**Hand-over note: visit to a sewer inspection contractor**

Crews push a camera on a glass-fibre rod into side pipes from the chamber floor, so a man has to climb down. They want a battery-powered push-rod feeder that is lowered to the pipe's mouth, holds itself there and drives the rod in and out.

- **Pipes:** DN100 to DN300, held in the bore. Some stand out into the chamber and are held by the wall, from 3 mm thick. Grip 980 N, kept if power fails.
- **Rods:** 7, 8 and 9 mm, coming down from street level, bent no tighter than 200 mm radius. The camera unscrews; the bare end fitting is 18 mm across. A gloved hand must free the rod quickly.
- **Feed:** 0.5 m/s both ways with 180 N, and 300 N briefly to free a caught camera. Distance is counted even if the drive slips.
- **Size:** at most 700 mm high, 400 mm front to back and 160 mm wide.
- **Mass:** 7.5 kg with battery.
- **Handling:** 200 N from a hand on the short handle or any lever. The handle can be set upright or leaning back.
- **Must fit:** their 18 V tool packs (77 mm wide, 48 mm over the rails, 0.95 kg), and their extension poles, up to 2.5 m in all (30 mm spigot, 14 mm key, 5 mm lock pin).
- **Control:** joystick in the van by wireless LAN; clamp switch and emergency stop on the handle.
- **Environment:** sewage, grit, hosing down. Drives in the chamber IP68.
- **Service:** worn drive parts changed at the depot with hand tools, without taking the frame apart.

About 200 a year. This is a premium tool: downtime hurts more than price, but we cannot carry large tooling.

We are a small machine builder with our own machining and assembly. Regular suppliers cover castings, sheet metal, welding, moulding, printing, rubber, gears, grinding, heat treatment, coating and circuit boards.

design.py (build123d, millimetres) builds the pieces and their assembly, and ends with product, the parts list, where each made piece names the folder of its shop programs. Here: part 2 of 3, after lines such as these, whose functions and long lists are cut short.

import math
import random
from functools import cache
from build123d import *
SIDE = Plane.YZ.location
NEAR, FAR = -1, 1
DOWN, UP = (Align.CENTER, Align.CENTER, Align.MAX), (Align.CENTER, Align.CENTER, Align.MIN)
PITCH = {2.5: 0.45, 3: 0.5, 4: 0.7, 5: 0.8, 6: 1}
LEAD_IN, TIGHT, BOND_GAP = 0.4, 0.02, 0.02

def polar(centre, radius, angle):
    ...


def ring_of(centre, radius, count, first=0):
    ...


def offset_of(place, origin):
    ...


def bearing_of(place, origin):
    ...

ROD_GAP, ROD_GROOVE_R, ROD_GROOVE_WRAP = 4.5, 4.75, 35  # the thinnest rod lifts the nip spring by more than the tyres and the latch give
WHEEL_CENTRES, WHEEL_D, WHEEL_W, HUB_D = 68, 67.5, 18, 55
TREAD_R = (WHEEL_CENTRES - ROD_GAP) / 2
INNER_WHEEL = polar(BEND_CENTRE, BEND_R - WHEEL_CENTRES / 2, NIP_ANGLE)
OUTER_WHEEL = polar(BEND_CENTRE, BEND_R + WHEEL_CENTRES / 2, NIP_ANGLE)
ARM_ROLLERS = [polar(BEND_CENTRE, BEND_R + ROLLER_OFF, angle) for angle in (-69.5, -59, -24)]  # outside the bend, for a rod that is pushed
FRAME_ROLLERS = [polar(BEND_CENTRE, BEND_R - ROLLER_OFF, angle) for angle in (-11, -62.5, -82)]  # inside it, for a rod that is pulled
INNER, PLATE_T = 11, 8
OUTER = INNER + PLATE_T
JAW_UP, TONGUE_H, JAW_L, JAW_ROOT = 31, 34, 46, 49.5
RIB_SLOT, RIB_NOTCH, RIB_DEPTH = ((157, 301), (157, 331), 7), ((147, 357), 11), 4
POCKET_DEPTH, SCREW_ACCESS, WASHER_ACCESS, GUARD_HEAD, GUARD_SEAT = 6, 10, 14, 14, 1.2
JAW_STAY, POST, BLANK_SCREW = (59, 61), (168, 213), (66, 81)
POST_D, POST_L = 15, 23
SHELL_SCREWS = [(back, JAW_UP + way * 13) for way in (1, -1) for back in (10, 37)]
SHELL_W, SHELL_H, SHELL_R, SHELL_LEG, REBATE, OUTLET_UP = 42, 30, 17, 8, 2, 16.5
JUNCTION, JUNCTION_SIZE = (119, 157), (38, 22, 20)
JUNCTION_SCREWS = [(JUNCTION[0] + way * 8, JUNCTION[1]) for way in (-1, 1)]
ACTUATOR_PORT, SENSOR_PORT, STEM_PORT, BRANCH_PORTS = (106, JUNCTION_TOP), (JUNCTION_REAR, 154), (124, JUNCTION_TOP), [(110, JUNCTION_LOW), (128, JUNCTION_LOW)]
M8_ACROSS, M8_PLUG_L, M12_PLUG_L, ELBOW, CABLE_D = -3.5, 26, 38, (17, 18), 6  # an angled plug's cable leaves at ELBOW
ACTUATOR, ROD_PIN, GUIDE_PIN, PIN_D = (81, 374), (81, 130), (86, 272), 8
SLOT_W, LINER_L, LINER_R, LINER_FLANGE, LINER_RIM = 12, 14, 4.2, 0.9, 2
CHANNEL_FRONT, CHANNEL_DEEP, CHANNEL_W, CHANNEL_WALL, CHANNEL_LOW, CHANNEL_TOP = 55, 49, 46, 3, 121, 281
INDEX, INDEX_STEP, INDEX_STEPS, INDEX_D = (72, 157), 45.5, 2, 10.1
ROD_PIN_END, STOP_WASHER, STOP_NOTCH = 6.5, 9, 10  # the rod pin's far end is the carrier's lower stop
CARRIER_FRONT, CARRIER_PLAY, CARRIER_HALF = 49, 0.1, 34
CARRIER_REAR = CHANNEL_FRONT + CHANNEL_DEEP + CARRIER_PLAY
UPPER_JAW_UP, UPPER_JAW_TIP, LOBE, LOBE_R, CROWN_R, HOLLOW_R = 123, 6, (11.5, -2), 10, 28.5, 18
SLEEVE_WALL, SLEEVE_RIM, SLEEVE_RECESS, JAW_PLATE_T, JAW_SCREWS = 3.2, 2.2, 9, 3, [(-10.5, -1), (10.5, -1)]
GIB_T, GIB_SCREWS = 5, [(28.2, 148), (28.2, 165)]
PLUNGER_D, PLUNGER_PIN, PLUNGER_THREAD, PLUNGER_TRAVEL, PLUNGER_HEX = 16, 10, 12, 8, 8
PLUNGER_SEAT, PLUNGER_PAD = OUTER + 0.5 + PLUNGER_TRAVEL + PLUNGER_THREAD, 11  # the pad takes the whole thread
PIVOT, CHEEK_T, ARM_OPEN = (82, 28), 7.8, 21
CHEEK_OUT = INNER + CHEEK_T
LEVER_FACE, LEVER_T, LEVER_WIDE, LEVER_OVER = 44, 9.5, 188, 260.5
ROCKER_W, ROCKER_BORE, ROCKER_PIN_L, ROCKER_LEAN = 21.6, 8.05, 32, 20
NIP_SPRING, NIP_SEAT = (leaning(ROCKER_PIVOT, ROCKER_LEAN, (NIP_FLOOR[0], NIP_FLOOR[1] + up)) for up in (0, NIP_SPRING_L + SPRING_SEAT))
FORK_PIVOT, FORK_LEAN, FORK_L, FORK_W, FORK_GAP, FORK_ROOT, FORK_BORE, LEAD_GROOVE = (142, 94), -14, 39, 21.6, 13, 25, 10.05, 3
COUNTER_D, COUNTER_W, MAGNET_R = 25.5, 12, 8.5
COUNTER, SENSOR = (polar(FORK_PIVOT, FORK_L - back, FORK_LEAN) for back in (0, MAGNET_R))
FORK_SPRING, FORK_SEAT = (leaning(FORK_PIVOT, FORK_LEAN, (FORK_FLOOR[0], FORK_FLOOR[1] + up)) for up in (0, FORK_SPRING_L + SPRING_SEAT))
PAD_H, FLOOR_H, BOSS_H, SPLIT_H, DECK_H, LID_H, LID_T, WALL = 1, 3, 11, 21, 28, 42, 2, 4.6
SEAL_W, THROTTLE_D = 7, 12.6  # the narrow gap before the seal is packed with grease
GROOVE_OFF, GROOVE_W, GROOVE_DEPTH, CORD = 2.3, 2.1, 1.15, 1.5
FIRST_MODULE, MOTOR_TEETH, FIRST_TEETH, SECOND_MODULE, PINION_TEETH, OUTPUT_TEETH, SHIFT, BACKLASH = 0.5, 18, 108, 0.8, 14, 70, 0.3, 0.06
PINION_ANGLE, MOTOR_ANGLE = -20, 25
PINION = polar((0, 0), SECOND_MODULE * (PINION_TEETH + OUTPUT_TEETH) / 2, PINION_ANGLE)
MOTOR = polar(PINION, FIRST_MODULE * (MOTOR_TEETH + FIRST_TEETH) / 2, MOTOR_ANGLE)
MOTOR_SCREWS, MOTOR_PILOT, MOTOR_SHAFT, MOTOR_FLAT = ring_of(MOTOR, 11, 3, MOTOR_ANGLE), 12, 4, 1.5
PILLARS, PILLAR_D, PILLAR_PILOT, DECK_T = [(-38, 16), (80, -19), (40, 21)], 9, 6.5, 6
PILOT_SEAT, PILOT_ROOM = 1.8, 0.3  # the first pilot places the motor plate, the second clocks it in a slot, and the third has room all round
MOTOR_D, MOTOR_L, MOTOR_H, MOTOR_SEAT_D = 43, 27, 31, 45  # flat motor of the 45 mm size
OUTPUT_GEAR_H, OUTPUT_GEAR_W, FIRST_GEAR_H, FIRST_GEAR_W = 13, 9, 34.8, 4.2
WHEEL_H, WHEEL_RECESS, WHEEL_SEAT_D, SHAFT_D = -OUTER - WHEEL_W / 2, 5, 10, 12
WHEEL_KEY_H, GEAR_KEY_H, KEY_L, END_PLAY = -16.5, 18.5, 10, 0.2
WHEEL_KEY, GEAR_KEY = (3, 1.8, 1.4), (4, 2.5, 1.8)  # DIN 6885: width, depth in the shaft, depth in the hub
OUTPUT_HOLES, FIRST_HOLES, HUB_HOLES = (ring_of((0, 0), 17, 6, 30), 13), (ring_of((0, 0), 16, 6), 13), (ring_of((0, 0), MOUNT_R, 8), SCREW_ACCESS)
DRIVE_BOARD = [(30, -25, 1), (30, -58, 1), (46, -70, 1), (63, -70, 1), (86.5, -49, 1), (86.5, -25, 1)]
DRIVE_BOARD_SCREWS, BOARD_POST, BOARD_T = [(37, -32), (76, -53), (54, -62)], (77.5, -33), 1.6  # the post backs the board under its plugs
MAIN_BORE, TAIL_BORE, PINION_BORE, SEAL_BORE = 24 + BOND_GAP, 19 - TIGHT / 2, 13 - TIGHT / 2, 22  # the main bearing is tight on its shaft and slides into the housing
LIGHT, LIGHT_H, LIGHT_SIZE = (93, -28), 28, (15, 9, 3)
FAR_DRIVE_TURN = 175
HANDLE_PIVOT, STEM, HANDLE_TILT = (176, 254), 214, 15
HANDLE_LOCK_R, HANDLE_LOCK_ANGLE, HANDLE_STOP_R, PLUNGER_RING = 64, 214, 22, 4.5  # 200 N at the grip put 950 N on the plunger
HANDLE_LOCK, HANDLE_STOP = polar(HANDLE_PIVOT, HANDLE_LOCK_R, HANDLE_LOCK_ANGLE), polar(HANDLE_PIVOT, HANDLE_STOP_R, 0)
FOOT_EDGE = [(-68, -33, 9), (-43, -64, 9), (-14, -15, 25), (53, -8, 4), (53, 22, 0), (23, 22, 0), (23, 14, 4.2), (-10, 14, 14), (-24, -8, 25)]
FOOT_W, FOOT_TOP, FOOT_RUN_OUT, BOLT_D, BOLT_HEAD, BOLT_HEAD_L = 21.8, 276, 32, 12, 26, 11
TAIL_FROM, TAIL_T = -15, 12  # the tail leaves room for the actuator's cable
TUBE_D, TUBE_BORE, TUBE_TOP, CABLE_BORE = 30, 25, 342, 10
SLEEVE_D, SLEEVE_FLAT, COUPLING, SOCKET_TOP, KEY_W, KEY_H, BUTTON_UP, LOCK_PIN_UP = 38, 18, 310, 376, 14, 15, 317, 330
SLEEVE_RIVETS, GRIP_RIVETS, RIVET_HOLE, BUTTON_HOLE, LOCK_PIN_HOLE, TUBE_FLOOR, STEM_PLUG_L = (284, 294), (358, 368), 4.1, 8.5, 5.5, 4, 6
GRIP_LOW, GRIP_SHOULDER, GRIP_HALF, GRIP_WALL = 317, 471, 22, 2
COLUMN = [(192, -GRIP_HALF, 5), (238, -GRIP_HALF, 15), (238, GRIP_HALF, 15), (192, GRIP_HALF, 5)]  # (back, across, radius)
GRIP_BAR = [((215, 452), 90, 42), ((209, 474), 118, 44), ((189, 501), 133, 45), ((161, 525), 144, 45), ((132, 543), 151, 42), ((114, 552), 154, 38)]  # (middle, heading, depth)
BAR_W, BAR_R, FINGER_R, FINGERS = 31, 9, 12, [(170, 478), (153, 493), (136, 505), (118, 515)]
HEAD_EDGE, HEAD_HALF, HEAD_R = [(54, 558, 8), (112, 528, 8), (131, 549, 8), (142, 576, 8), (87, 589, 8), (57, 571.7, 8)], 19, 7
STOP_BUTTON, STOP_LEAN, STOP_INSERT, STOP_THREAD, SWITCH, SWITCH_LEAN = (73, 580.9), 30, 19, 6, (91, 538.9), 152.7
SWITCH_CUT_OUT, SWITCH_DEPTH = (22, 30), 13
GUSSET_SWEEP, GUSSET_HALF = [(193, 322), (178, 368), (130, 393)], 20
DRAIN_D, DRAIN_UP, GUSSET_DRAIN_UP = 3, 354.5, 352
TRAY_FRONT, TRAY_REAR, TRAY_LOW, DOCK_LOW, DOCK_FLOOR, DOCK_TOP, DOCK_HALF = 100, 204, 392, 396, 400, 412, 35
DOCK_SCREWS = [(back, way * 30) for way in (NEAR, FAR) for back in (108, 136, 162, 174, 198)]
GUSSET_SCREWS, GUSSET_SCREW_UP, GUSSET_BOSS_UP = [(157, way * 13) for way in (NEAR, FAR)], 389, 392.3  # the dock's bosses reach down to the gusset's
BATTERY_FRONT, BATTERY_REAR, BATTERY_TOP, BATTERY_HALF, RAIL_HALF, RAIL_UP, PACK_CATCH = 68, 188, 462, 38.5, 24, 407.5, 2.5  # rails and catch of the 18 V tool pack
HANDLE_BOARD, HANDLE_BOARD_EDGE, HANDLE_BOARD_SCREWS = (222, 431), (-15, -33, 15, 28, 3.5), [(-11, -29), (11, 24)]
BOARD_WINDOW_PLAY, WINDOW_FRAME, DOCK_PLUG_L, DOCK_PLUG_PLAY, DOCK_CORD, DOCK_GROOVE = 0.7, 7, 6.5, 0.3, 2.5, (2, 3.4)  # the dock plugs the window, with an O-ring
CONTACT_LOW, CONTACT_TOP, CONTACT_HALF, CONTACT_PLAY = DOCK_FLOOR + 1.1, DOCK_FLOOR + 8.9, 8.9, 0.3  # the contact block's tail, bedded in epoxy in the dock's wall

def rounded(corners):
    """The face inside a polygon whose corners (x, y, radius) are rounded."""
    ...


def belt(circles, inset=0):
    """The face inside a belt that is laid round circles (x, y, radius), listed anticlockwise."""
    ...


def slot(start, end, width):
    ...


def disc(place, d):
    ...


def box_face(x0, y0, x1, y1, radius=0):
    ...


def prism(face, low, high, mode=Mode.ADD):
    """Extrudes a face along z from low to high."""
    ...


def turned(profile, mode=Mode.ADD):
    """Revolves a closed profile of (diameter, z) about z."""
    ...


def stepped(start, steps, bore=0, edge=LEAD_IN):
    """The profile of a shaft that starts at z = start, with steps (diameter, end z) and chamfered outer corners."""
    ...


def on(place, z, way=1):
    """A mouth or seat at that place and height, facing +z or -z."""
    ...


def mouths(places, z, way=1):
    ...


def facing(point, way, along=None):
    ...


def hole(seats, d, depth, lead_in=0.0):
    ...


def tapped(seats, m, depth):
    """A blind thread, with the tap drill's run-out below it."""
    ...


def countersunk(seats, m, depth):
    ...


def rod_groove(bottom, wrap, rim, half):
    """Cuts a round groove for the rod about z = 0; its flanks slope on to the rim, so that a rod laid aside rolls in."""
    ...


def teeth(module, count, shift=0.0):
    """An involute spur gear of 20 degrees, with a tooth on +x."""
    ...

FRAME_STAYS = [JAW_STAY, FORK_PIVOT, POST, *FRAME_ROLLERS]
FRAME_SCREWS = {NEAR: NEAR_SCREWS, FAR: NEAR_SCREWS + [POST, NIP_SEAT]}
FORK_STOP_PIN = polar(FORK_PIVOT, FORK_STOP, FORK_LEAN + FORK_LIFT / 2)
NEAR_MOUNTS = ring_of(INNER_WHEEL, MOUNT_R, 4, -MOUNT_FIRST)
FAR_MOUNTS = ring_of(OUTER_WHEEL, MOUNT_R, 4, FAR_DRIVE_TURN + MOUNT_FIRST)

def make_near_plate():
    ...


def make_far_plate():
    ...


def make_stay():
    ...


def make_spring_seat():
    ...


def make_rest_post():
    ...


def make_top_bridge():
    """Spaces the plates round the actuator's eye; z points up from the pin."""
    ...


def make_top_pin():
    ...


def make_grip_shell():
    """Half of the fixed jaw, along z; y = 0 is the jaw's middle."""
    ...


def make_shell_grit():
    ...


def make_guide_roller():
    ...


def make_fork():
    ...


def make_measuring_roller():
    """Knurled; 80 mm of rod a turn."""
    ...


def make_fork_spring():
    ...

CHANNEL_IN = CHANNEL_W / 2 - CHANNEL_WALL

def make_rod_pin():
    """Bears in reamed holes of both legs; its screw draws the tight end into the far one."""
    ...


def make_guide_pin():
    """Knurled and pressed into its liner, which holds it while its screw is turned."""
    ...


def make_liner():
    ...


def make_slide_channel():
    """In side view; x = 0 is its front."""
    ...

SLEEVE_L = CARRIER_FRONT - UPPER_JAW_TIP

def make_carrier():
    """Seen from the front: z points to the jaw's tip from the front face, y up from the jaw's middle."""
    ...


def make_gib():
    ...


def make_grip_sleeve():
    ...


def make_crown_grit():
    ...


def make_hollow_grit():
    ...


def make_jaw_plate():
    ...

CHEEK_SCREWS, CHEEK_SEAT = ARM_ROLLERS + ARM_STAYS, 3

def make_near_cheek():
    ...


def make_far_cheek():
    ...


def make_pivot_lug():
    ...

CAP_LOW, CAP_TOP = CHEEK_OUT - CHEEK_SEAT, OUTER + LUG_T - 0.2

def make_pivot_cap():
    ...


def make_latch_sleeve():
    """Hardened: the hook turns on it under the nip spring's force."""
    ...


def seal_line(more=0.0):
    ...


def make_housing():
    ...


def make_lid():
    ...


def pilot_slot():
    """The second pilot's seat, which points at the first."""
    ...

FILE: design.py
def make_motor_plate():
    with BuildPart() as deck:
        prism(belt([(*PILLARS[0], 6), (0, 0, 13), (*PINION, 10), (*PILLARS[1], 5), (*MOTOR, 16), (*PILLARS[2], 5)]), 0, DECK_T)
        hole([on((0, 0), 0, -1)], TAIL_BORE, 5, LEAD_IN)  # bearing 6800
        hole([on((0, 0), 0, -1)], 15, DECK_T)
        hole([on(PINION, 0, -1)], PINION_BORE, 5, LEAD_IN)  # bearing 686
        hole([on(PINION, 0, -1)], 10, DECK_T)
        hole([on(MOTOR, 0, -1)], MOTOR_SEAT_D, MOTOR_H - DECK_H)
        hole([on(MOTOR, MOTOR_H - DECK_H, -1)], MOTOR_PILOT, DECK_T, LEAD_IN)
        hole([on(PILLARS[0], 0, -1)], PILLAR_PILOT, PILOT_SEAT)
        prism(pilot_slot(), 0, PILOT_SEAT, Mode.SUBTRACT)
        hole([on(PILLARS[2], 0, -1)], PILLAR_PILOT + 2 * PILOT_ROOM, PILOT_SEAT)
        countersunk(mouths(PILLARS, DECK_T), 4, DECK_T)
        countersunk(mouths(MOTOR_SCREWS, DECK_T), 3, DECK_T)
    return deck.part


def keyseat(d, z, width, depth, length):
    """A seat for a DIN 6885 key on a shaft's +x side."""
    with BuildSketch(Plane((d / 2 - depth, 0, z), x_dir=(0, 0, 1), z_dir=(1, 0, 0))) as seat:
        SlotOverall(length, width)
    extrude(seat.sketch, amount=depth, mode=Mode.SUBTRACT)


WHEEL_SHOULDER, SHAFT_END = WHEEL_H + WHEEL_W, WHEEL_H + WHEEL_RECESS + 0.2
WHEEL_SHAFT = [(WHEEL_SEAT_D - 0.03, WHEEL_SHOULDER), (SHAFT_D, 7), (15, OUTPUT_GEAR_H), (SHAFT_D + 0.03, DECK_H - END_PLAY), (10, DECK_H + 5)]
PINION_TIP = SECOND_MODULE * (PINION_TEETH + 2 + 2 * SHIFT)
PINION_SHAFT = [(6 - TIGHT, BOSS_H), (8, OUTPUT_GEAR_H - 0.5), (PINION_TIP, OUTPUT_GEAR_H + OUTPUT_GEAR_W + 0.5), (8, DECK_H - END_PLAY), (6, FIRST_GEAR_H), (5.02, FIRST_GEAR_H + FIRST_GEAR_W)]


def make_wheel_shaft():
    """Hardened and ground under the seal's lips."""
    with BuildPart() as shaft:
        turned(stepped(SHAFT_END, WHEEL_SHAFT))
        keyseat(WHEEL_SEAT_D, WHEEL_KEY_H, *WHEEL_KEY[:2], KEY_L)
        keyseat(SHAFT_D, GEAR_KEY_H, *GEAR_KEY[:2], KEY_L)
        tapped([on((0, 0), SHAFT_END, -1)], 4, 10)
    return shaft.part


def make_pinion_shaft():
    with BuildPart() as shaft:
        turned(stepped(BOSS_H - 5, PINION_SHAFT[:1] + PINION_SHAFT[3:], edge=0.25))
        prism(teeth(SECOND_MODULE, PINION_TEETH, SHIFT), PINION_SHAFT[1][1], PINION_SHAFT[2][1])
    return shaft.part


def make_output_gear():
    with BuildPart() as gear:
        prism(teeth(SECOND_MODULE, OUTPUT_TEETH, -SHIFT), 0, OUTPUT_GEAR_W)
        hole([on((0, 0), OUTPUT_GEAR_W)], SHAFT_D, OUTPUT_GEAR_W)
        hole([on((0, 0), 0, -1)], SHAFT_D, 1, LEAD_IN)
        prism(box_face(0, -GEAR_KEY[0] / 2, SHAFT_D / 2 + GEAR_KEY[2], GEAR_KEY[0] / 2), 0, OUTPUT_GEAR_W, Mode.SUBTRACT)
        hole(mouths(OUTPUT_HOLES[0], OUTPUT_GEAR_W), OUTPUT_HOLES[1], OUTPUT_GEAR_W)
    return gear.part


def make_first_gear():
    with BuildPart() as gear:
        prism(teeth(FIRST_MODULE, FIRST_TEETH), 0, FIRST_GEAR_W)
        hole([on((0, 0), 0, -1)], 5, FIRST_GEAR_W, 0.25)
        hole(mouths(FIRST_HOLES[0], FIRST_GEAR_W), FIRST_HOLES[1], FIRST_GEAR_W)
    return gear.part


def make_motor_pinion():
    with BuildPart() as pinion:
        prism(teeth(FIRST_MODULE, MOTOR_TEETH), 0, FIRST_GEAR_W + 0.6)
        with BuildSketch():
            Circle(MOTOR_SHAFT / 2 + 0.015)
            add(box_face(MOTOR_FLAT + 0.015, -2, 3, 2), mode=Mode.SUBTRACT)
        extrude(amount=FIRST_GEAR_W + 0.6, mode=Mode.SUBTRACT)
    return pinion.part


def make_wheel_hub():
    """Knurled under the tyre."""
    with BuildPart() as hub:
        turned(stepped(0, [(HUB_D, WHEEL_W)], WHEEL_SEAT_D, 0))
        hole([on((0, 0), 0, -1)], 16, WHEEL_RECESS, LEAD_IN)
        prism(box_face(0, -WHEEL_KEY[0] / 2, WHEEL_SEAT_D / 2 + WHEEL_KEY[2], WHEEL_KEY[0] / 2), 0, WHEEL_W, Mode.SUBTRACT)
        hole(mouths(HUB_HOLES[0], WHEEL_W), HUB_HOLES[1], WHEEL_W)  # pass the drive's screws, and take the holding tool
    return hub.part


def make_tyre():
    """95 Shore A; z = 0 is its middle."""
    with BuildPart() as tyre:
        turned(stepped(-WHEEL_W / 2, [(WHEEL_D, WHEEL_W / 2)], HUB_D, 0))
        rod_groove(TREAD_R, ROD_GROOVE_WRAP, WHEEL_D / 2, WHEEL_W / 2)
    return tyre.part


def make_drive_board():
    with BuildPart() as board:
        prism(rounded(DRIVE_BOARD), 0, BOARD_T)
        hole(mouths(DRIVE_BOARD_SCREWS, BOARD_T), 2.7, BOARD_T)
    return board.part


# ---------------------------------------------------------------- handle

NECK = facing((*offset_of((STEM, FOOT_TOP), HANDLE_PIVOT), 0), (0, 1, 0), (1, 0, 0))


def rearward(up):
    """A seat on the stem's back, in the coordinates of its round pieces."""
    return facing((SLEEVE_D / 2, 0, up - FOOT_TOP), (1, 0, 0))


NECK_HOLES = [(NECK * rearward(up), d) for up, d in (*((up, RIVET_HOLE) for up in SLEEVE_RIVETS), (BUTTON_UP, BUTTON_HOLE), (LOCK_PIN_UP, LOCK_PIN_HOLE))]


def make_stem_foot():
    """Foot and stem tube in one, about the handle's pivot."""
    top = TUBE_TOP - FOOT_TOP
    with BuildPart() as foot:
        prism(rounded(FOOT_EDGE), -FOOT_W / 2, FOOT_W / 2)
        prism(box_face(-100, -100, TAIL_FROM, 100), -FOOT_W / 2, FOOT_W / 2 - TAIL_T, Mode.SUBTRACT)
        add(round_part([(FOOT_RUN_OUT, 0), (FOOT_RUN_OUT + 8, -4), (FOOT_RUN_OUT + 8, 0)]).moved(NECK), mode=Mode.SUBTRACT)
        add(round_part([(0, 0), (TUBE_D - 0.05, 0), (TUBE_D - 0.05, top - 0.8), (TUBE_D - 1.65, top), (0, top)]).moved(NECK))
        hole([NECK * Pos(0, 0, top)], TUBE_BORE, top - TUBE_FLOOR, LEAD_IN)
        hole([NECK * Pos(0, 0, TUBE_FLOOR)], CABLE_BORE, 40)
        for seat, d in NECK_HOLES:
            hole([seat], d, 10)
        hole([on((0, 0), FOOT_W / 2)], BOLT_D, FOOT_W, LEAD_IN)
        hole(mouths([polar((0, 0), HANDLE_LOCK_R, HANDLE_LOCK_ANGLE + turn) for turn in (0, HANDLE_TILT)], FOOT_W / 2), INDEX_D, TAIL_T, LEAD_IN)
        prism(slot(*(polar((0, 0), HANDLE_STOP_R, turn) for turn in (0.6, HANDLE_TILT - 0.6)), 6.5), -FOOT_W / 2, FOOT_W / 2, Mode.SUBTRACT)
    return foot.part


def make_handle_bolt():
    with BuildPart() as bolt:
        turned(stepped(-2 * OUTER + 0.1, [(BOLT_D - 0.05, 0), (BOLT_HEAD, BOLT_HEAD_L)], edge=0.8))
        tapped([on((0, 0), -2 * OUTER + 0.1, -1)], 6, 13)
        hole([on((0, 0), BOLT_HEAD_L)], 5, 4, 1)
    return bolt.part


def make_lower_sleeve():
    top = COUPLING - FOOT_TOP
    with BuildPart() as sleeve:
        turned([(TUBE_D, 0), (SLEEVE_D - 2, 0), (SLEEVE_D, 1), (SLEEVE_D, top + KEY_H - 0.3), (TUBE_D, top + KEY_H - 0.3)])
        with BuildSketch(Plane.XY.offset(top)):
            Circle(SLEEVE_D)
            add(box_face(0, 0.05 - KEY_W / 2, SLEEVE_D, KEY_W / 2 - 0.05), mode=Mode.SUBTRACT)  # the key that clocks the handle
        extrude(amount=KEY_H, mode=Mode.SUBTRACT)
        prism(box_face(SLEEVE_FLAT, -10, SLEEVE_D, 10), 0, top + KEY_H, Mode.SUBTRACT)
        hole([rearward(up) for up in SLEEVE_RIVETS], RIVET_HOLE, 10)
        hole([rearward(BUTTON_UP)], BUTTON_HOLE, 10)
    return sleeve.part


SOCKET_LOCK = rearward(LOCK_PIN_UP + 0.25)  # the unit hangs on the lock pin, which the button below it draws in
SOCKET_RIVETS = [facing((0, way * SLEEVE_D / 2, up - FOOT_TOP), (0, way, 0)) for up in GRIP_RIVETS for way in (1, -1)]


def make_socket_sleeve():
    low, top = COUPLING - FOOT_TOP, SOCKET_TOP - FOOT_TOP
    with BuildPart() as sleeve:
        turned(stepped(low, [(SLEEVE_D, top)], TUBE_D + 0.05))
        prism(box_face(0, -KEY_W / 2, SLEEVE_D, KEY_W / 2), low, low + KEY_H, Mode.SUBTRACT)
        prism(box_face(SLEEVE_FLAT, -10, SLEEVE_D, 10), low, top, Mode.SUBTRACT)
        hole([SOCKET_LOCK], LOCK_PIN_HOLE, 10)
        hole([rearward(DRAIN_UP)], DRAIN_D, 10)
        hole(SOCKET_RIVETS, RIVET_HOLE, 10)
    return sleeve.part


def upright(face, low, high, mode=Mode.ADD):
    """Extrudes a plan (back, across) upward from low to high."""
    extrude(face.moved(Plane.XZ.offset(-low).location), amount=high - low, dir=(0, 1, 0), mode=mode)


def bar_loft(inset):
    sections = []
    for middle, heading, depth in GRIP_BAR:
        plane = Plane((*middle, 0), x_dir=(0, 0, 1), z_dir=(*polar((0, 0), 1, heading), 0))
        sections.append(box_face(inset - BAR_W / 2, inset - depth / 2, BAR_W / 2 - inset, depth / 2 - inset, BAR_R - inset).outer_wire().moved(plane.location))
    return Solid.make_loft(sections)


def grip_head(inset):
    face = rounded(HEAD_EDGE)
    with BuildPart() as head:
        prism(Face(face.outer_wire().offset_2d(-inset)) if inset else face, inset - HEAD_HALF, HEAD_HALF - inset)
        fillet(head.faces().filter_by(Axis.Z).edges(), HEAD_R - inset)
    return head.part


STOP_SEAT = facing((*STOP_BUTTON, 0), (*polar((0, 0), 1, 90 + STOP_LEAN), 0))
SWITCH_SEAT = facing((*SWITCH, 0), (*polar((0, 0), 1, 90 + SWITCH_LEAN), 0), (0, 0, 1))
GUSSET_SEATS = [facing((back, GUSSET_SCREW_UP, across), (0, -1, 0)) for back, across in GUSSET_SCREWS]
HANDLE_BOARD_SEAT = facing((*HANDLE_BOARD, 0), (-1, 0, 0), (0, 0, 1))


def gusset(top, rear):
    """The face above the sweep that carries the dock."""
    with BuildSketch() as sketch:
        with BuildLine():
            sweep_in = ThreePointArc(*GUSSET_SWEEP)
            Polyline(sweep_in @ 1, (GUSSET_SWEEP[-1][0], top), (rear, top), (rear, GUSSET_SWEEP[0][1]), sweep_in @ 0)
        make_face()
    return sketch.face()


def board_window(grow, start, length, mode=Mode.ADD, taper=0):
    """Extrudes the outline of the window through which the board goes in, rearward from start."""
    outline = Face(box_face(*HANDLE_BOARD_EDGE).outer_wire().offset_2d(BOARD_WINDOW_PLAY + grow))
    extrude(outline.moved(HANDLE_BOARD_SEAT * Pos(0, 0, HANDLE_BOARD[0] - start)), amount=-length, taper=taper, mode=mode)


def grip_room():
    """The hollow, which leaves an even wall."""
    front = COLUMN[0][0]
    with BuildPart() as room:
        add([bar_loft(GRIP_WALL), grip_head(GRIP_WALL)])
        with Locations(*FINGERS):
            Cylinder(FINGER_R + GRIP_WALL, 2 * BAR_W, mode=Mode.SUBTRACT)
        with Locations(STOP_SEAT):
            Cylinder(STOP_INSERT / 2 + 2.5, STOP_THREAD, align=DOWN, mode=Mode.SUBTRACT)
        upright(Face(rounded(COLUMN).outer_wire().offset_2d(-GRIP_WALL)), SOCKET_TOP + 3, GRIP_SHOULDER - 2 * GRIP_WALL)
        upright(box_face(front, -GRIP_HALF, front + WINDOW_FRAME, GRIP_HALF), DOCK_LOW - 3, GRIP_SHOULDER - 2 * GRIP_WALL, Mode.SUBTRACT)  # frames the board's window
        prism(Face(gusset(DOCK_TOP, front + GRIP_WALL).outer_wire().offset_2d(-GRIP_WALL)), GRIP_WALL - GUSSET_HALF, GUSSET_HALF - GRIP_WALL)
        upright(box_face(TRAY_FRONT + 4, -RAIL_HALF, front - 4, RAIL_HALF, 4), TRAY_LOW + GRIP_WALL, DOCK_TOP)
        for place in GUSSET_SCREWS:
            upright(disc(place, 10.4), GUSSET_SWEEP[1][1], GUSSET_BOSS_UP, Mode.SUBTRACT)
    return room.part


def make_grip():
    """Column, tray, bar and head as one hollow piece, in side view."""
    with BuildPart() as grip:
        prism(gusset(DOCK_LOW - 1, TRAY_REAR - 4), -GUSSET_HALF, GUSSET_HALF)
        chamfer(grip.edges().filter_by(GeomType.CIRCLE), 0.9)
        upright(rounded(COLUMN), GRIP_LOW, GRIP_SHOULDER)
        fillet(grip.faces().sort_by(Axis.Y)[-1].edges(), 4)
        chamfer(grip.faces().sort_by(Axis.Y)[0].edges(), 1)
        upright(box_face(TRAY_FRONT, -DOCK_HALF, TRAY_REAR, DOCK_HALF, 5), TRAY_LOW, DOCK_LOW)
        add([bar_loft(0), grip_head(0)])
        with Locations(*FINGERS):
            Cylinder(FINGER_R, 2 * BAR_W, mode=Mode.SUBTRACT)
        add(grip_room(), mode=Mode.SUBTRACT)
        hole([facing((STEM, GRIP_LOW, 0), (0, -1, 0))], SLEEVE_D + 0.3, SOCKET_TOP - GRIP_LOW, LEAD_IN)
        hole([facing((STEM, SOCKET_TOP, 0), (0, -1, 0))], TUBE_D, 5)
        hole([facing((COLUMN[1][0], BUTTON_UP, 0), (1, 0, 0))], 13, 12)  # clears the button, which a thumb reaches from below
        hole([on((STEM, up), way * GRIP_HALF, way) for up in GRIP_RIVETS for way in (1, -1)], RIVET_HOLE, 10)
        hole([facing((COLUMN[1][0], DRAIN_UP, 0), (1, 0, 0))], DRAIN_D + 1, 12)
        hole([facing((COLUMN[0][0] - 0.5, GUSSET_DRAIN_UP, 0), (1, 0, 0))], DRAIN_D, 10)
        board_window(0, COLUMN[0][0] - 1, WINDOW_FRAME + 2, Mode.SUBTRACT)
        board_window(1.6, COLUMN[0][0] - 0.8, 1.6, Mode.SUBTRACT, 45)
        bosses = [HANDLE_BOARD_SEAT * Pos(*place) for place in HANDLE_BOARD_SCREWS]
        with BuildPart():
            with Locations(*bosses):
                Cylinder(3.5, COLUMN[1][0] - HANDLE_BOARD[0], align=DOWN)
            upright(Face(rounded(COLUMN).outer_wire().offset_2d(-GRIP_WALL / 2)), GRIP_LOW, GRIP_SHOULDER, Mode.INTERSECT)
        hole(bosses, 2.3, 9.5)
        hole([facing((back, TRAY_LOW, across), (0, -1, 0)) for back, across in DOCK_SCREWS], 3.3, DOCK_LOW - TRAY_LOW)
        hole(GUSSET_SEATS, 3.3, DOCK_LOW - GUSSET_SCREW_UP)
        hole([seat * Pos(0, 0, 8) for seat in GUSSET_SEATS], 6.2, 8)
        hole([STOP_SEAT * Pos(0, 0, 1)], STOP_INSERT - 0.08, STOP_THREAD + 2)
        with Locations(SWITCH_SEAT):
            Box(SWITCH_CUT_OUT[0] + 0.2, SWITCH_CUT_OUT[1] + 0.2, 12, mode=Mode.SUBTRACT)
    return grip.part


def make_stop_insert():
    """Knurled, and set hot into the head; M16 x 1 for the stop button"""
    with BuildPart() as insert:
        turned(stepped(0, [(STOP_INSERT, STOP_THREAD)], 16, 0.3))
    return insert.part


DOCK_BACK = COLUMN[0][0] - 0.2
DOCK_RING = DOCK_BACK + DOCK_PLUG_L - 1.2 - DOCK_GROOVE[1] / 2


def make_dock():
    """In side view."""
    with BuildPart() as dock:
        upright(box_face(TRAY_FRONT - 1, -DOCK_HALF - 1, TRAY_REAR, DOCK_HALF + 1, 5), DOCK_LOW, DOCK_TOP)
        upright(box_face(0, -RAIL_HALF - 0.4, BATTERY_REAR + 0.5, RAIL_HALF + 0.4), DOCK_FLOOR, DOCK_TOP, Mode.SUBTRACT)
        upright(box_face(DOCK_BACK, -GRIP_HALF - 0.3, STEM, GRIP_HALF + 0.3), DOCK_LOW, DOCK_TOP, Mode.SUBTRACT)
        upright(box_face(BATTERY_REAR + 0.5, -GRIP_HALF + 1, DOCK_BACK, GRIP_HALF - 1), DOCK_TOP, HANDLE_BOARD[1] + HANDLE_BOARD_EDGE[3] + BOARD_WINDOW_PLAY)
        board_window(-DOCK_PLUG_PLAY, DOCK_BACK, DOCK_PLUG_L)
        with BuildPart(mode=Mode.SUBTRACT):  # groove for the O-ring
            board_window(0, DOCK_RING - DOCK_GROOVE[1] / 2, DOCK_GROOVE[1])
            board_window(-DOCK_GROOVE[0], DOCK_BACK, DOCK_PLUG_L, Mode.SUBTRACT)
        board_window(-DOCK_GROOVE[0] - 1.5, DOCK_BACK, DOCK_PLUG_L, Mode.SUBTRACT)
        for way in (NEAR, FAR):
            prism(box_face(TRAY_FRONT + 2, RAIL_UP - 1.4, BATTERY_REAR + 0.5, RAIL_UP + 1.4), way * (RAIL_HALF - 2.6), way * (RAIL_HALF + 0.4))
            prism(box_face(164.5, DOCK_LOW, 165.5, DOCK_TOP), way * (DOCK_HALF + 0.2), way * (DOCK_HALF + 1), Mode.SUBTRACT)
        upright(box_face(104.5, -9, 111, 9), DOCK_FLOOR - PACK_CATCH - 0.5, DOCK_FLOOR, Mode.SUBTRACT)  # for the pack's catch
        hole([facing((back, DOCK_LOW, across), (0, -1, 0)) for back, across in DOCK_SCREWS], 2.3, 10.5)
        for place in GUSSET_SCREWS:
            upright(disc(place, 7), GUSSET_BOSS_UP, DOCK_LOW)
        hole(GUSSET_SEATS, 2.3, DOCK_FLOOR - 0.9 - GUSSET_SCREW_UP)
        prism(box_face(BATTERY_REAR, CONTACT_LOW - CONTACT_PLAY, DOCK_BACK, CONTACT_TOP + CONTACT_PLAY), -CONTACT_HALF - CONTACT_PLAY, CONTACT_HALF + CONTACT_PLAY, Mode.SUBTRACT)
    return dock.part


def make_handle_board():
    with BuildPart() as board:
        prism(box_face(*HANDLE_BOARD_EDGE), 0, BOARD_T)
        hole(mouths(HANDLE_BOARD_SCREWS, BOARD_T), 3.2, BOARD_T)
    return board.part


# ---------------------------------------------------------------- bought parts

def hexagon(across_flats):
    return Face(Wire.make_polygon(ring_of((0, 0), across_flats / math.sqrt(3), 6)))


def screw(m, length, head, key, top):
    """A shank below z = 0 under a head given as (diameter, z) from the shank outward, with a hexagon socket."""
    with BuildPart() as part:
        turned([(0, -length), (m - 1.2 * PITCH[m], -length), (m, 0.6 * PITCH[m] - length), *head, (0, top)])
        prism(hexagon(key), top - 0.44 * m, top, Mode.SUBTRACT)
    return part.part


@cache
def cap_screw(m, length):
    d, key = {2.5: (4.5, 2), 3: (5.5, 2.5), 4: (7, 3), 5: (8.5, 4)}[m]
    return screw(m, length, [(m, 0), (d, 0), (d, 0.9 * m), (d - 0.2 * m, m)], key, m)


@cache
def sunk_screw(m, length):
    return screw(m, length, [(m, -0.62 * m), (2.24 * m, 0)], {3: 2, 4: 2.5}[m], 0)


@cache
def button_screw(m, length):
    return screw(m, length, [(m, 0), (1.9 * m, 0), (1.9 * m, 0.08 * m), (1.5 * m, 0.35 * m), (0.8 * m, 0.55 * m)], {4: 2.5, 6: 4}[m], 0.55 * m)


@cache
def tapping_screw(length):
    with BuildPart() as part:
        turned([(0, -length), (0.6, -length), (2.9, 2.3 - length), (2.9, 0), (5.5, 0), (5.5, 1.4), (3.6, 2.4), (0, 2.4)])
        with Locations((0, 0, 2.4)):
            Box(3, 0.7, 2.4, mode=Mode.SUBTRACT)
            Box(0.7, 3, 2.4, mode=Mode.SUBTRACT)
    return part.part


def round_part(profile):
    with BuildPart() as part:
        turned(profile)
    return part.part


def plain(d, length, bore=0, edge=0.3):
    """A dowel, washer, magnet, bush or ring standing on z = 0."""
    return round_part(stepped(0, [(d, length)], bore, edge))


def bearing(bore, outside, width):
    split = bore + 0.32 * (outside - bore)
    return plain(split, width, bore, 0), plain(outside, width, split + 0.6)


def key(width, length):
    with BuildPart() as part:
        with BuildSketch():
            SlotOverall(length, width)
        extrude(amount=width)
        chamfer(part.faces().filter_by(Axis.Z).edges(), 0.2)
    return part.part


def flanged_bush():
    with BuildPart() as bush:
        turned([(10, -6), (12 - 1.6 * math.tan(math.radians(30)), -6), (12, -5.2), (12, 0), (18, 0), (18, 1), (10.6, 1), (10, 0.7)])
        fillet(bush.edges().filter_by(GeomType.CIRCLE).group_by(Axis.Z)[-1].sort_by(SortBy.RADIUS)[-1], 0.2)
    return bush.part


RIVET_D, RIVET_HEAD, RIVET_RIM, RIVET_CROWN, RIVET_BULB, MANDREL_D = 4, 8.4, 0.59, 1.7, 5.8, 2.45


def rivet(grip):
    with BuildPart() as body:
        with BuildSketch(Plane.XZ):
            with BuildLine():
                shank = Polyline((RIVET_HEAD / 2, RIVET_RIM), (RIVET_HEAD / 2, 0), (RIVET_D / 2, 0), (RIVET_D / 2, -grip))
                bulb = Spline(shank @ 1, (RIVET_BULB / 2, -grip - 0.4 * RIVET_D), (0.54 * RIVET_D, -grip - RIVET_D), tangents=((1, 0), (-0.2, -1)))
                bore = Polyline(bulb @ 1, (MANDREL_D / 2, -grip - RIVET_D), (MANDREL_D / 2, RIVET_CROWN))
                ThreePointArc(bore @ 1, (0.32 * RIVET_HEAD, RIVET_RIM + 0.72 * (RIVET_CROWN - RIVET_RIM)), shank @ 0)
            make_face()
        revolve(axis=Axis.Z)
    return body.part


def mandrel(grip):
    tail = -grip - RIVET_D
    with BuildPart() as pin:
        turned(stepped(tail - 0.4 * RIVET_D, [(0.92 * RIVET_D, tail), (MANDREL_D, 0.3 * RIVET_CROWN)], edge=0))
        fillet(pin.edges().group_by(Axis.Z)[0], 0.25 * RIVET_D)
    return pin.part


def plunger_body():
    with BuildPart() as body:
        turned(stepped(-PLUNGER_THREAD, [(PLUNGER_D, 0)], edge=0.9))
        prism(hexagon(19), 0, PLUNGER_HEX)
        hole([on((0, 0), PLUNGER_HEX)], PLUNGER_PIN + 0.06, PLUNGER_THREAD + PLUNGER_HEX)
    return body.part


def plunger_knob():
    low, r, high = PLUNGER_HEX + 0.3, 15.5, 27
    with BuildPart() as knob:
        turned(stepped(-PLUNGER_THREAD - PLUNGER_TRAVEL, [(PLUNGER_PIN, low + 1)], edge=0.8))
        with BuildSketch(Plane.XZ):
            with BuildLine():
                neck = Spline((0.62 * r, low), (0.94 * r, low + 0.55 * high), tangents=((-0.1, 1), (1, 0.9)))
                rim = ThreePointArc(neck @ 1, (r, low + 0.65 * high), (0.93 * r, low + 0.76 * high))
                crown = Spline(rim @ 1, (0, low + high), tangents=((-0.6, 0.5), (-1, 0)))
                Polyline(crown @ 1, (0, low), neck @ 0)
            make_face()
        revolve(axis=Axis.Z)
    return knob.part


GEARBOX_TOP, GEARBOX_LOW, ACTUATOR_MOTOR, TUBE_END = -8, -32, 45, -196
GEARBOX_SCREWS = [facing((back, GEARBOX_TOP, way * 13.5), (0, 1, 0)) for back in (-12.5, 56.5) for way in (NEAR, FAR)]
BOOT_R, BOOT_END, LEAD_D = 6, 9, 4.5
BOOT = (RIB_NOTCH[0][0] + 1, RIB_NOTCH[0][1])
LEAD_PLUG, LEAD_PLUG_L, LEAD_ACROSS = (154, 278), 34, -5


def actuator_housing():
    """In side view, about its rear eye."""
    tube_screw = facing((-17, GEARBOX_LOW - 9, 0), (-1, 0, 0))
    with BuildPart() as housing:
        upright(box_face(-18, -OUTER, 62, OUTER, 7), GEARBOX_LOW, GEARBOX_TOP)
        upright(Face(box_face(-20, -22, 64, 22).outer_wire(), [box_face(-17.4, 0.6 - OUTER, 61.4, OUTER - 0.6, 6.4).outer_wire()]), GEARBOX_LOW + 6, GEARBOX_LOW + 6.8, Mode.SUBTRACT)
        upright(box_face(-17, -10.7, 17, 10.7, 3), TUBE_END, GEARBOX_LOW)
        prism(rounded([(-7, GEARBOX_TOP, 0), (7, GEARBOX_TOP, 0), (7, 7, 6.9), (-7, 7, 6.9)]), -6, 6)
        hole([on((0, 0), 6)], PIN_D + 0.05, 12)
        hole([facing((0, TUBE_END, 0), (0, -1, 0))], 18.2, 150)
        hole(GEARBOX_SCREWS + [tube_screw], 7.5, 3.2)
        add([cap_screw(3, 6).moved(seat * Pos(0, 0, -3.2)) for seat in GEARBOX_SCREWS + [tube_screw]])
    return housing.part


def actuator_boot():
    """The lead's grommet on the gearbox's far side, turned back between the plates."""
    with BuildPart() as boot:
        with BuildLine(Plane.XZ) as way:
            bend = ThreePointArc((-2 * BOOT_R, OUTER), (-BOOT_R, OUTER + BOOT_R), (0, OUTER))
            Line(bend @ 1, (0, BOOT_END))
        sweep(disc((-2 * BOOT_R, 0), LEAD_D + 1).moved(Pos(0, 0, OUTER)), way.wire())
        prism(box_face(-2 * BOOT_R - 6, -7.5, -2 * BOOT_R + 6, 7.5, 2), OUTER, OUTER + 1)
    return boot.part


def actuator_motor():
    return round_part([(0, 0), (37, 0), (37, 3), (36.4, 3.4), (37, 3.8), (37, 70), (36.4, 70.4), (37, 70.8), (37, 74), (0, 74)])


def actuator_rod():
    with BuildPart() as rod:
        turned(stepped(-10, [(18, 160)], edge=1.5))
        hole([facing((0, 9, 0), (0, 1, 0))], PIN_D + 0.05, 18)
    return rod.part


def motor_stator():
    """z = 0 is its mounting face."""
    with BuildPart() as stator:
        turned(stepped(-MOTOR_L + 3, [(35, -7), (14, -5), (MOTOR_D, 0), (MOTOR_PILOT - 0.04, 2)], 4.1))
        hole(mouths([offset_of(place, MOTOR) for place in MOTOR_SCREWS], 0), 3, 4.7)
    return stator.part


PINION_H = FIRST_GEAR_H - 0.3


def motor_rotor():
    tip = FIRST_GEAR_H + FIRST_GEAR_W + 0.3 - MOTOR_H
    with BuildPart() as rotor:
        turned([(0, -MOTOR_L), (MOTOR_D - 2, -MOTOR_L), (MOTOR_D, 1 - MOTOR_L), (MOTOR_D, -6), (36, -6), (36, 2 - MOTOR_L), (MOTOR_SHAFT, 2 - MOTOR_L), (MOTOR_SHAFT, tip - 0.3), (3.4, tip), (0, tip)])
        prism(box_face(MOTOR_FLAT, -2, 3, 2), PINION_H - MOTOR_H, tip, Mode.SUBTRACT)
    return rotor.part


def o_ring(line, cord):
    with BuildPart() as ring:
        sweep(disc((0, 0), cord).moved(Plane(line @ 0, z_dir=line % 0).location), line)
    return ring.part


def shaft_seal():
    """Its sprung lip, at the open end, faces the water; the second lip keeps the grease in."""
    return round_part([(21.3, 0), (22, 0.7), (22, 6.3), (21.3, SEAL_W), (19.4, SEAL_W), (19.2, 2), (16.2, 2), (17, 6), (15.2, 6.6), (12, 5), (14.6, 2.2), (12, 0.4), (12.6, 0)])


def guard_plug():
    grip, shank = PLATE_T - GUARD_SEAT, SCREW_ACCESS - 0.05
    with BuildPart() as plug:
        turned([(8, 0), (8, -grip - 1.4), (9.2, -grip - 1.4), (shank + 0.85, -grip), (shank, -grip), (shank, 0), (GUARD_HEAD, 0), (GUARD_HEAD, 0.6), (GUARD_HEAD - 0.8, 1), (0, 1), (0, 0)])
        for turn in (0, 90):
            Box(2 * SCREW_ACCESS, 1.5, 2 * grip, rotation=(0, 0, turn), align=DOWN, mode=Mode.SUBTRACT)
    return plug.part


def drive_socket():
    return round_part(stepped(-8, [(12, 0), (14, 2), (12, 10)]))


def drive_plug():
    with BuildPart() as plug:
        with Locations((1, 0, ELBOW[1])):
            Box(20, 15, 14)
        fillet(plug.edges(), 3)
        turned(stepped(2, [(15.6, 11.5), (13, 14)]))
        with Locations(facing((10, 0, ELBOW[1]), (1, 0, 0))):
            Cone(5.5, 4.5, ELBOW[0] - 10, align=UP)
        hole([on((0, 0), 2, -1)], 12, 8.2)
    return plug.part


def block(size, radius):
    with BuildPart() as part:
        with BuildSketch():
            RectangleRounded(*size[:2], radius)
        extrude(amount=-size[2])
    return part.part


def junction_seat(place, across, way):
    return facing((*offset_of(place, JUNCTION), across - INNER), way, (1, 0, 0) if way[1] else (0, 1, 0))


M8_SEATS = [junction_seat(ACTUATOR_PORT, M8_ACROSS, (0, 1, 0)), junction_seat(SENSOR_PORT, M8_ACROSS, (1, 0, 0))]

BRANCH_SEATS, INLET_SEAT = [junction_seat(place, 0, (0, -1, 0)) for place in BRANCH_PORTS], junction_seat(STEM_PORT, 0, (0, 1, 0))


def junction():
    with BuildPart() as part:
        add(block(JUNCTION_SIZE, 3))
        add(drive_socket().moved(INLET_SEAT))
        hole(mouths([offset_of(place, JUNCTION) for place in JUNCTION_SCREWS], 0), 3, 6)
        hole(M8_SEATS, 8, 7.5)
        hole(BRANCH_SEATS, 12, 8.5)
    return part.part


def snap_button():
    """In the stem tube, with z along it; the button and the lock pin, on +x, are cups drawn from the strip."""
    seat, thick, width, long, pin = 11.7, 0.6, 8.4, 17, LOCK_PIN_UP - BUTTON_UP
    leaf = seat - thick / 2
    with BuildPart() as clip:
        with BuildSketch(Plane.XZ):
            with BuildLine():
                FilletPolyline((leaf, pin + 4), (leaf, -5), (2.4, -long), (-2.4, -long), (-leaf, -5), (-leaf, pin + 4), radius=1.8)
            trace(line_width=thick)
        extrude(amount=width / 2, both=True)
        for up, d, proud in ((0, 8, 3.5), (pin, 5, -1)):
            with Locations(facing((leaf, 0, up), (1, 0, 0))):
                add(plain(d, SLEEVE_D / 2 + proud - leaf, edge=0.6))
            hole([facing((leaf - thick, 0, up), (-1, 0, 0))], d - 2 * thick, SLEEVE_D / 2 + proud - leaf)
    return clip.part


BUMPER = [(DOCK_FLOOR - 1, 11, 34), (406, 5.5, 37.5), (426, -1, BATTERY_HALF), (446, 0, BATTERY_HALF), (457, 3, 37.5), (BATTERY_TOP + 1, 10, 34)]  # (up, back, half width)
NOSE_ROOM, BUTTON_TOP, BUTTON_HALF = box_face(0, 430, BATTERY_FRONT + 14, BATTERY_TOP + 5), 422, 13.5
NOSE_HOOK = [(BATTERY_FRONT + back, up, 0) for back, up in ((14, 440), (20, 440), (20, 450), (17, 450), (17, 444), (14, 444))]


@cache
def bumper():
    """The pack's rounded front end."""
    plan = lambda back, half: rounded([(BATTERY_FRONT + back, -half, 14), (TRAY_FRONT - 2, -half, 3), (TRAY_FRONT - 2, half, 3), (BATTERY_FRONT + back, half, 14)])
    return Solid.make_loft([plan(back, half).outer_wire().moved(Plane.XZ.offset(-up).location) for up, back, half in BUMPER])


def battery_case():
    """In side view, upside down on its rails."""
    low, waist, heel = DOCK_TOP + 0.3, BATTERY_HALF - 1.5, BATTERY_REAR - 16
    with BuildPart() as case:
        prism(box_face(heel, low, BATTERY_REAR, BATTERY_TOP, 7), -BATTERY_HALF, BATTERY_HALF)
        fillet(case.faces().filter_by(Axis.Z).edges(), 4.8)
        extrude(box_face(low + 0.2, -waist, BATTERY_TOP - 1, waist, 4).moved(Plane.YZ.offset(TRAY_FRONT - 8).location), amount=heel + 16 - TRAY_FRONT, dir=(1, 0, 0))
        add(bumper())
        upright(box_face(TRAY_FRONT - 6, -RAIL_HALF, BATTERY_REAR - 2, RAIL_HALF), DOCK_FLOOR + 0.3, DOCK_TOP + 2)
        for way in (NEAR, FAR):
            prism(box_face(TRAY_FRONT - 1.5, RAIL_UP - 1.7, BATTERY_REAR, RAIL_UP + 1.7), way * (RAIL_HALF - 3), way * RAIL_HALF, Mode.SUBTRACT)
            prism(box_face(TRAY_FRONT + 1, DOCK_TOP + 8, heel - 2, BATTERY_TOP - 8, 4), way * (waist - 0.6), way * waist, Mode.SUBTRACT)
        upright(box_face(BATTERY_REAR - 18.2, -14.2, BATTERY_REAR, 14.2), DOCK_FLOOR, DOCK_TOP - 1.8, Mode.SUBTRACT)
        prism(NOSE_ROOM, -24, 24, Mode.SUBTRACT)
        prism(rounded(NOSE_HOOK), -20, 20, Mode.SUBTRACT)
        prism(box_face(0, DOCK_FLOOR + 0.5, BATTERY_FRONT + 16, BUTTON_TOP), -BUTTON_HALF, BUTTON_HALF, Mode.SUBTRACT)
        prism(box_face(BATTERY_FRONT, DOCK_FLOOR + 0.5, 110.5, DOCK_FLOOR + 2), -8, 8, Mode.SUBTRACT)
        prism(box_face(104.5, DOCK_FLOOR, 110.5, DOCK_FLOOR + 2), -8, 8, Mode.SUBTRACT)
    return case.part


def battery_nose():
    with BuildPart() as nose:
        add(bumper())
        prism(NOSE_ROOM, -24, 24, Mode.INTERSECT)
        prism(rounded(NOSE_HOOK), -20, 20)
        for k in range(-2, 3):
            prism(rounded([(0, 434, 0), (BATTERY_FRONT, 434, 0), (BATTERY_FRONT + 3.5, 455, 8), (BATTERY_FRONT + 11, BATTERY_TOP + 2, 0), (0, BATTERY_TOP + 2, 0)]), 8 * k - 1.5, 8 * k + 1.5, Mode.SUBTRACT)
    return nose.part


def battery_button():
    low, high = (BATTERY_FRONT + 6.5, DOCK_FLOOR + 0.5), (BATTERY_FRONT - 2.5, BUTTON_TOP)
    with BuildPart() as button:
        prism(rounded([(*low, 2), (BATTERY_FRONT + 16, low[1], 0), (BATTERY_FRONT + 16, high[1], 0), (*high, 2)]), -BUTTON_HALF, BUTTON_HALF)
        with Locations(*[polar(low, 5 + 2.6 * k, bearing_of(high, low)) for k in range(6)]):
            Cylinder(0.7, 19, mode=Mode.SUBTRACT)
        prism(rounded([(BATTERY_FRONT + 15, low[1], 0), (104.5, low[1], 0), (104.5, DOCK_FLOOR - PACK_CATCH, 0), (106, DOCK_FLOOR - PACK_CATCH, 0), (110.5, low[1], 0), (110.5, low[1] + 1.5, 0), (BATTERY_FRONT + 15, low[1] + 1.5, 0)]), -8, 8)
    return button.part


def contact_block():
    with BuildPart() as part:
        upright(box_face(BATTERY_REAR - 18, -14, BATTERY_REAR + 0.5, 14), DOCK_FLOOR, DOCK_TOP - 2)
        prism(box_face(BATTERY_REAR, CONTACT_LOW, DOCK_BACK, CONTACT_TOP), -CONTACT_HALF, CONTACT_HALF)
    return part.part


def rocker_switch():
    across, along = (size / 2 for size in SWITCH_CUT_OUT)
    with BuildPart() as switch:
        add(block((*SWITCH_CUT_OUT, SWITCH_DEPTH), 0.5))
        prism(box_face(-across - 1.5, -along - 1.5, across + 1.5, along + 1.5, 2), 0, 3)
        prism(box_face(1 - across, 1 - along, across - 1, along - 1, 1), 1, 3, Mode.SUBTRACT)
        with BuildSketch(Plane.YZ):
            Polygon((2 - along, 1), (along - 2, 1), (along - 3, 5), (0, 3), (3 - along, 5), align=None)
        extrude(amount=across - 2, both=True)
    return switch.part


# ---------------------------------------------------------------- places

NEAR_DRIVE = SIDE * on(INNER_WHEEL, -OUTER, NEAR)
FAR_DRIVE = SIDE * Location((*OUTER_WHEEL, CHEEK_OUT), (0, 0, FAR_DRIVE_TURN))
DRIVES, SIDES = (NEAR_DRIVE, FAR_DRIVE), (NEAR, FAR)
ON_STEM = SIDE * facing((STEM, FOOT_TOP, 0), (0, 1, 0), (1, 0, 0))
FIXED_JAW = [Location((0, 0, JAW_UP)) * facing((0, 0, 0), (0, 1, 0), (-way, 0, 0)) for way in (1, -1)]
ON_CARRIER = facing((0, CARRIER_FRONT, UPPER_JAW_UP), (0, -1, 0), (1, 0, 0))
OUTPUT_TURN = Rot(0, 0, PINION_ANGLE)  # a tooth of each gear stands in a gap of its mate
PINION_TURN = Location((*PINION, 0), (0, 0, PINION_ANGLE + 180 + 180 / PINION_TEETH))
FIRST_TURN, MOTOR_TURN = Location((*PINION, 0), (0, 0, MOTOR_ANGLE)), Location((*MOTOR, 0), (0, 0, MOTOR_ANGLE + 180 + 180 / MOTOR_TEETH))
HOOK_BACK = LEVER_FACE + 0.3
NIP_WAY, FORK_WAY = ([0, *polar((0, 0), 1, 90 + lean)] for lean in (ROCKER_LEAN, FORK_LEAN))


def at(place, across=0.0, way=1):
    """The seat in the product at a place in side view."""
    return SIDE * on(place, across, way)


def point(place, across=0.0):
    return [across, place[0], place[1]]


def copies(name, first, last=None):
    return [f"{name}-{k}" for k in range(first, (last or first) + 1)]


if __name__ == "__main__":
    a_stay, a_seat, roller, liner, guide_pin, shell, shell_grit, gib = make_stay(), make_spring_seat(), make_guide_roller(), make_liner(), make_guide_pin(), make_grip_shell(), make_shell_grit(), make_gib()
    lug, cap, sleeve, housing, lid, deck, board = make_pivot_lug(), make_pivot_cap(), make_latch_sleeve(), make_housing(), make_lid(), make_motor_plate(), make_drive_board()
    wheel_shaft, pinion_shaft, output_gear, first_gear, motor_pinion, hub, tyre = make_wheel_shaft(), make_pinion_shaft(), make_output_gear(), make_first_gear(), make_motor_pinion(), make_wheel_hub(), make_tyre()
    main_bearing, tail_bearing, small_bearing = bearing(12, 24, 6), bearing(10, 19, 5), bearing(6, 13, 5)
    stator, rotor, lid_seal, seal, socket, plug, light = motor_stator(), motor_rotor(), o_ring(seal_line(), CORD), shaft_seal(), drive_socket(), drive_plug(), block((LIGHT_SIZE[0] - 0.2, LIGHT_SIZE[1] - 0.2, LIGHT_SIZE[2]), 2.2)
    big_washer, magnet, knob_body, knob, guard = plain(12, 1, 4.3, 0), plain(4, 3, edge=0.2), plunger_body(), plunger_knob(), guard_plug()
    wheel_key, gear_key, pivot_bush, keyed = key(WHEEL_KEY[0], KEY_L), key(GEAR_KEY[0], KEY_L), flanged_bush(), Rot(0, 90, 0)
    sleeve_stack, sleeve_rivets = SLEEVE_FLAT - TUBE_BORE / 2 + 0.2, [ON_STEM * rearward(up) * Pos(0, 0, SLEEVE_FLAT - SLEEVE_D / 2) for up in SLEEVE_RIVETS]
    grip_stack, grip_rivets = GRIP_HALF - TUBE_D / 2 + 0.1, [at((STEM, up), side * GRIP_HALF, side) for side in SIDES for up in GRIP_RIVETS]
    plungers = [at(INDEX, PLUNGER_SEAT), at(HANDLE_LOCK, OUTER + PLUNGER_RING)]
    dock_line = box_face(*HANDLE_BOARD_EDGE).outer_wire().offset_2d(BOARD_WINDOW_PLAY - DOCK_GROOVE[0] + DOCK_CORD / 2)
    assembly = Compound(children=[
        at((0, 0), -INNER) * make_near_plate(),  # Near plate-1
        at((0, 0), INNER) * make_far_plate(),  # Far plate-1
        *[at(place) * a_stay for place in FRAME_STAYS + CHEEK_SCREWS],  # Stay
        at(NIP_SEAT) * Rot(0, 0, ROCKER_LEAN - 90) * a_seat,  # Spring seat-1
        at(FORK_SEAT) * Rot(0, 0, FORK_LEAN - 90) * a_seat,  # Spring seat-2
        *[at(place, side * OUTER, side) * sunk_screw(4, 16) for side in SIDES for place in FRAME_SCREWS[side]],  # Frame screw
        *[at(BLANK_SCREW, side * OUTER, side) * sunk_screw(3, 8) for side in SIDES],  # Blanking screw
        at(POST, -OUTER, NEAR) * make_rest_post(),  # Rest post-1
        at(POST, -OUTER - POST_L + 4, NEAR) * cap_screw(4, 35),  # Post screw-1
        facing(point(ACTUATOR), (0, 0, 1), (0, 1, 0)) * make_top_bridge(),  # Top bridge-1
        at(ACTUATOR) * make_top_pin(),  # Top pin-1
        *[at(ACTUATOR, side * OUTER, side) * big_washer for side in SIDES],  # Top washer
        *[at(ACTUATOR, side * (OUTER + 1), side) * cap_screw(4, 10) for side in SIDES],  # Top screw
        *[seat * shell for seat in FIXED_JAW],  # Grip shell
        *[seat * shell_grit for seat in FIXED_JAW],  # Shell grit
        *[at(place, side * SHELL_W / 2, side) * sunk_screw(3, 10) for side in SIDES for place in SHELL_SCREWS],  # Shell screw
        *[at(place) * roller for place in FRAME_ROLLERS + ARM_ROLLERS],  # Guide roller
        at(JUNCTION, INNER) * junction(),  # Junction-1
        *[at(JUNCTION, INNER) * seat * round_part(stepped(-6, [(8, 0), (9.7, M8_PLUG_L - 6), (7, M8_PLUG_L)])) for seat in M8_SEATS],  # Junction plug
        *[at(JUNCTION, INNER) * seat * round_part(stepped(-7, [(12, 0), (15, M12_PLUG_L - 8), (9, M12_PLUG_L)])) for seat in BRANCH_SEATS],  # Branch plug
        at(JUNCTION, INNER) * INLET_SEAT * plug,  # Supply plug-1
        *[at(place, OUTER) * sunk_screw(3, 12) for place in JUNCTION_SCREWS],  # Junction screw
        at(FORK_PIVOT) * Rot(0, 0, FORK_LEAN) * make_fork(),  # Fork-1
        at(FORK_STOP_PIN, -15) * plain(4, 30),  # Stop pin-1
        at(COUNTER, -10) * plain(6, 20),  # Fork pin-1
        at(COUNTER) * Rot(0, 0, FORK_LEAN) * make_measuring_roller(),  # Measuring roller-1
        at(COUNTER, -COUNTER_W / 2) * plain(8, COUNTER_W, 6.05),  # Roller bush-1
        *[at(place, COUNTER_W / 2 - 3) * magnet for place in ring_of(COUNTER, MAGNET_R, 4, FORK_LEAN)],  # Magnet
        at(SENSOR, FORK_GAP / 2) * plain(5.9, 4.2),  # Distance sensor-1
        facing(point(FORK_SPRING), FORK_WAY) * make_fork_spring(),  # Fork spring-1
        at(ACTUATOR) * actuator_housing(),  # Actuator housing-1
        at(BOOT) * actuator_boot(),  # Actuator boot-1
        facing(point(LEAD_PLUG, LEAD_ACROSS), (0, 0, 1)) * round_part(stepped(0, [(8, 6), (10.5, LEAD_PLUG_L - 6), (8, LEAD_PLUG_L)], LEAD_D + 0.1)),  # Lead plug-1
        facing(point((ACTUATOR[0] + ACTUATOR_MOTOR, ACTUATOR[1] + GEARBOX_LOW)), (0, 0, -1)) * actuator_motor(),  # Actuator motor-1
        facing(point((ACTUATOR[0] + ACTUATOR_MOTOR, ACTUATOR[1] + GEARBOX_LOW - 74)), (0, 0, -1)) * plain(36, 5, edge=1.5),  # Actuator end cap-1
        facing(point(ROD_PIN), (0, 0, 1), (0, 1, 0)) * actuator_rod(),  # Actuator rod-1
        at(ROD_PIN) * make_rod_pin(),  # Rod pin-1
        *[at(GUIDE_PIN, side * CHANNEL_IN, side) * guide_pin for side in SIDES],  # Guide pin
        *[at(place, side * (CHANNEL_IN - LINER_FLANGE), side) * liner for side in SIDES for place in (ROD_PIN, GUIDE_PIN)],  # Liner
        at((CHANNEL_FRONT, CHANNEL_LOW)) * make_slide_channel(),  # Slide channel-1
        *[at(GUIDE_PIN, side * CHANNEL_W / 2, side) * sunk_screw(4, 10) for side in SIDES],  # Slide screw
        ON_CARRIER * make_carrier(),  # Carrier-1
        *[facing((side * GIB_SCREWS[0][0], CARRIER_REAR + GIB_T * (side == FAR), GIB_SCREWS[0][1]), (0, -side, 0), (side, 0, 0)) * gib for side in SIDES],  # Gib
        *[facing((side * across, CARRIER_REAR + GIB_T, up), (0, 1, 0)) * button_screw(4, 12) for side in SIDES for across, up in GIB_SCREWS],  # Gib screw
        at(ROD_PIN, CHANNEL_W / 2) * plain(STOP_WASHER, 0.8, 4.3, 0),  # Stop washer-1
        at(ROD_PIN, CHANNEL_W / 2 + 0.8) * button_screw(4, 10),  # Stop screw-1
        ON_CARRIER * make_grip_sleeve(),  # Grip sleeve-1
        ON_CARRIER * Pos(0, 0, 1) * make_crown_grit(),  # Crown grit-1
        ON_CARRIER * Pos(0, 0, 1) * make_hollow_grit(),  # Hollow grit-1
        ON_CARRIER * Pos(0, 0, SLEEVE_L - SLEEVE_RECESS) * make_jaw_plate(),  # Jaw plate-1
        *[ON_CARRIER * on(place, SLEEVE_L - SLEEVE_RECESS + JAW_PLATE_T) * sunk_screw(3, 10) for place in JAW_SCREWS],  # Jaw screw
        *[seat * knob_body for seat in plungers],  # Plunger body
        *[seat * knob for seat in plungers],  # Plunger knob
        at(HANDLE_LOCK, OUTER) * plain(22, PLUNGER_RING, PLUNGER_D + 0.2),  # Plunger ring-1
        at((0, 0), -INNER) * make_near_cheek(),  # Near cheek-1
        at((0, 0), INNER) * make_far_cheek(),  # Far cheek-1
        *[at(place, side * CAP_LOW, side) * button_screw(4, 12) for side in SIDES for place in CHEEK_SCREWS],  # Cheek screw
        *[at(place, side * (face - GUARD_SEAT), side) * guard for side, face, places in ((FAR, OUTER, NEAR_MOUNTS), (NEAR, CHEEK_OUT, FAR_MOUNTS)) for place in places],  # Guard plug
        *[at(PIVOT, side * OUTER) * Rot(90 - 90 * side, 0, 0) * lug for side in SIDES],  # Pivot lug
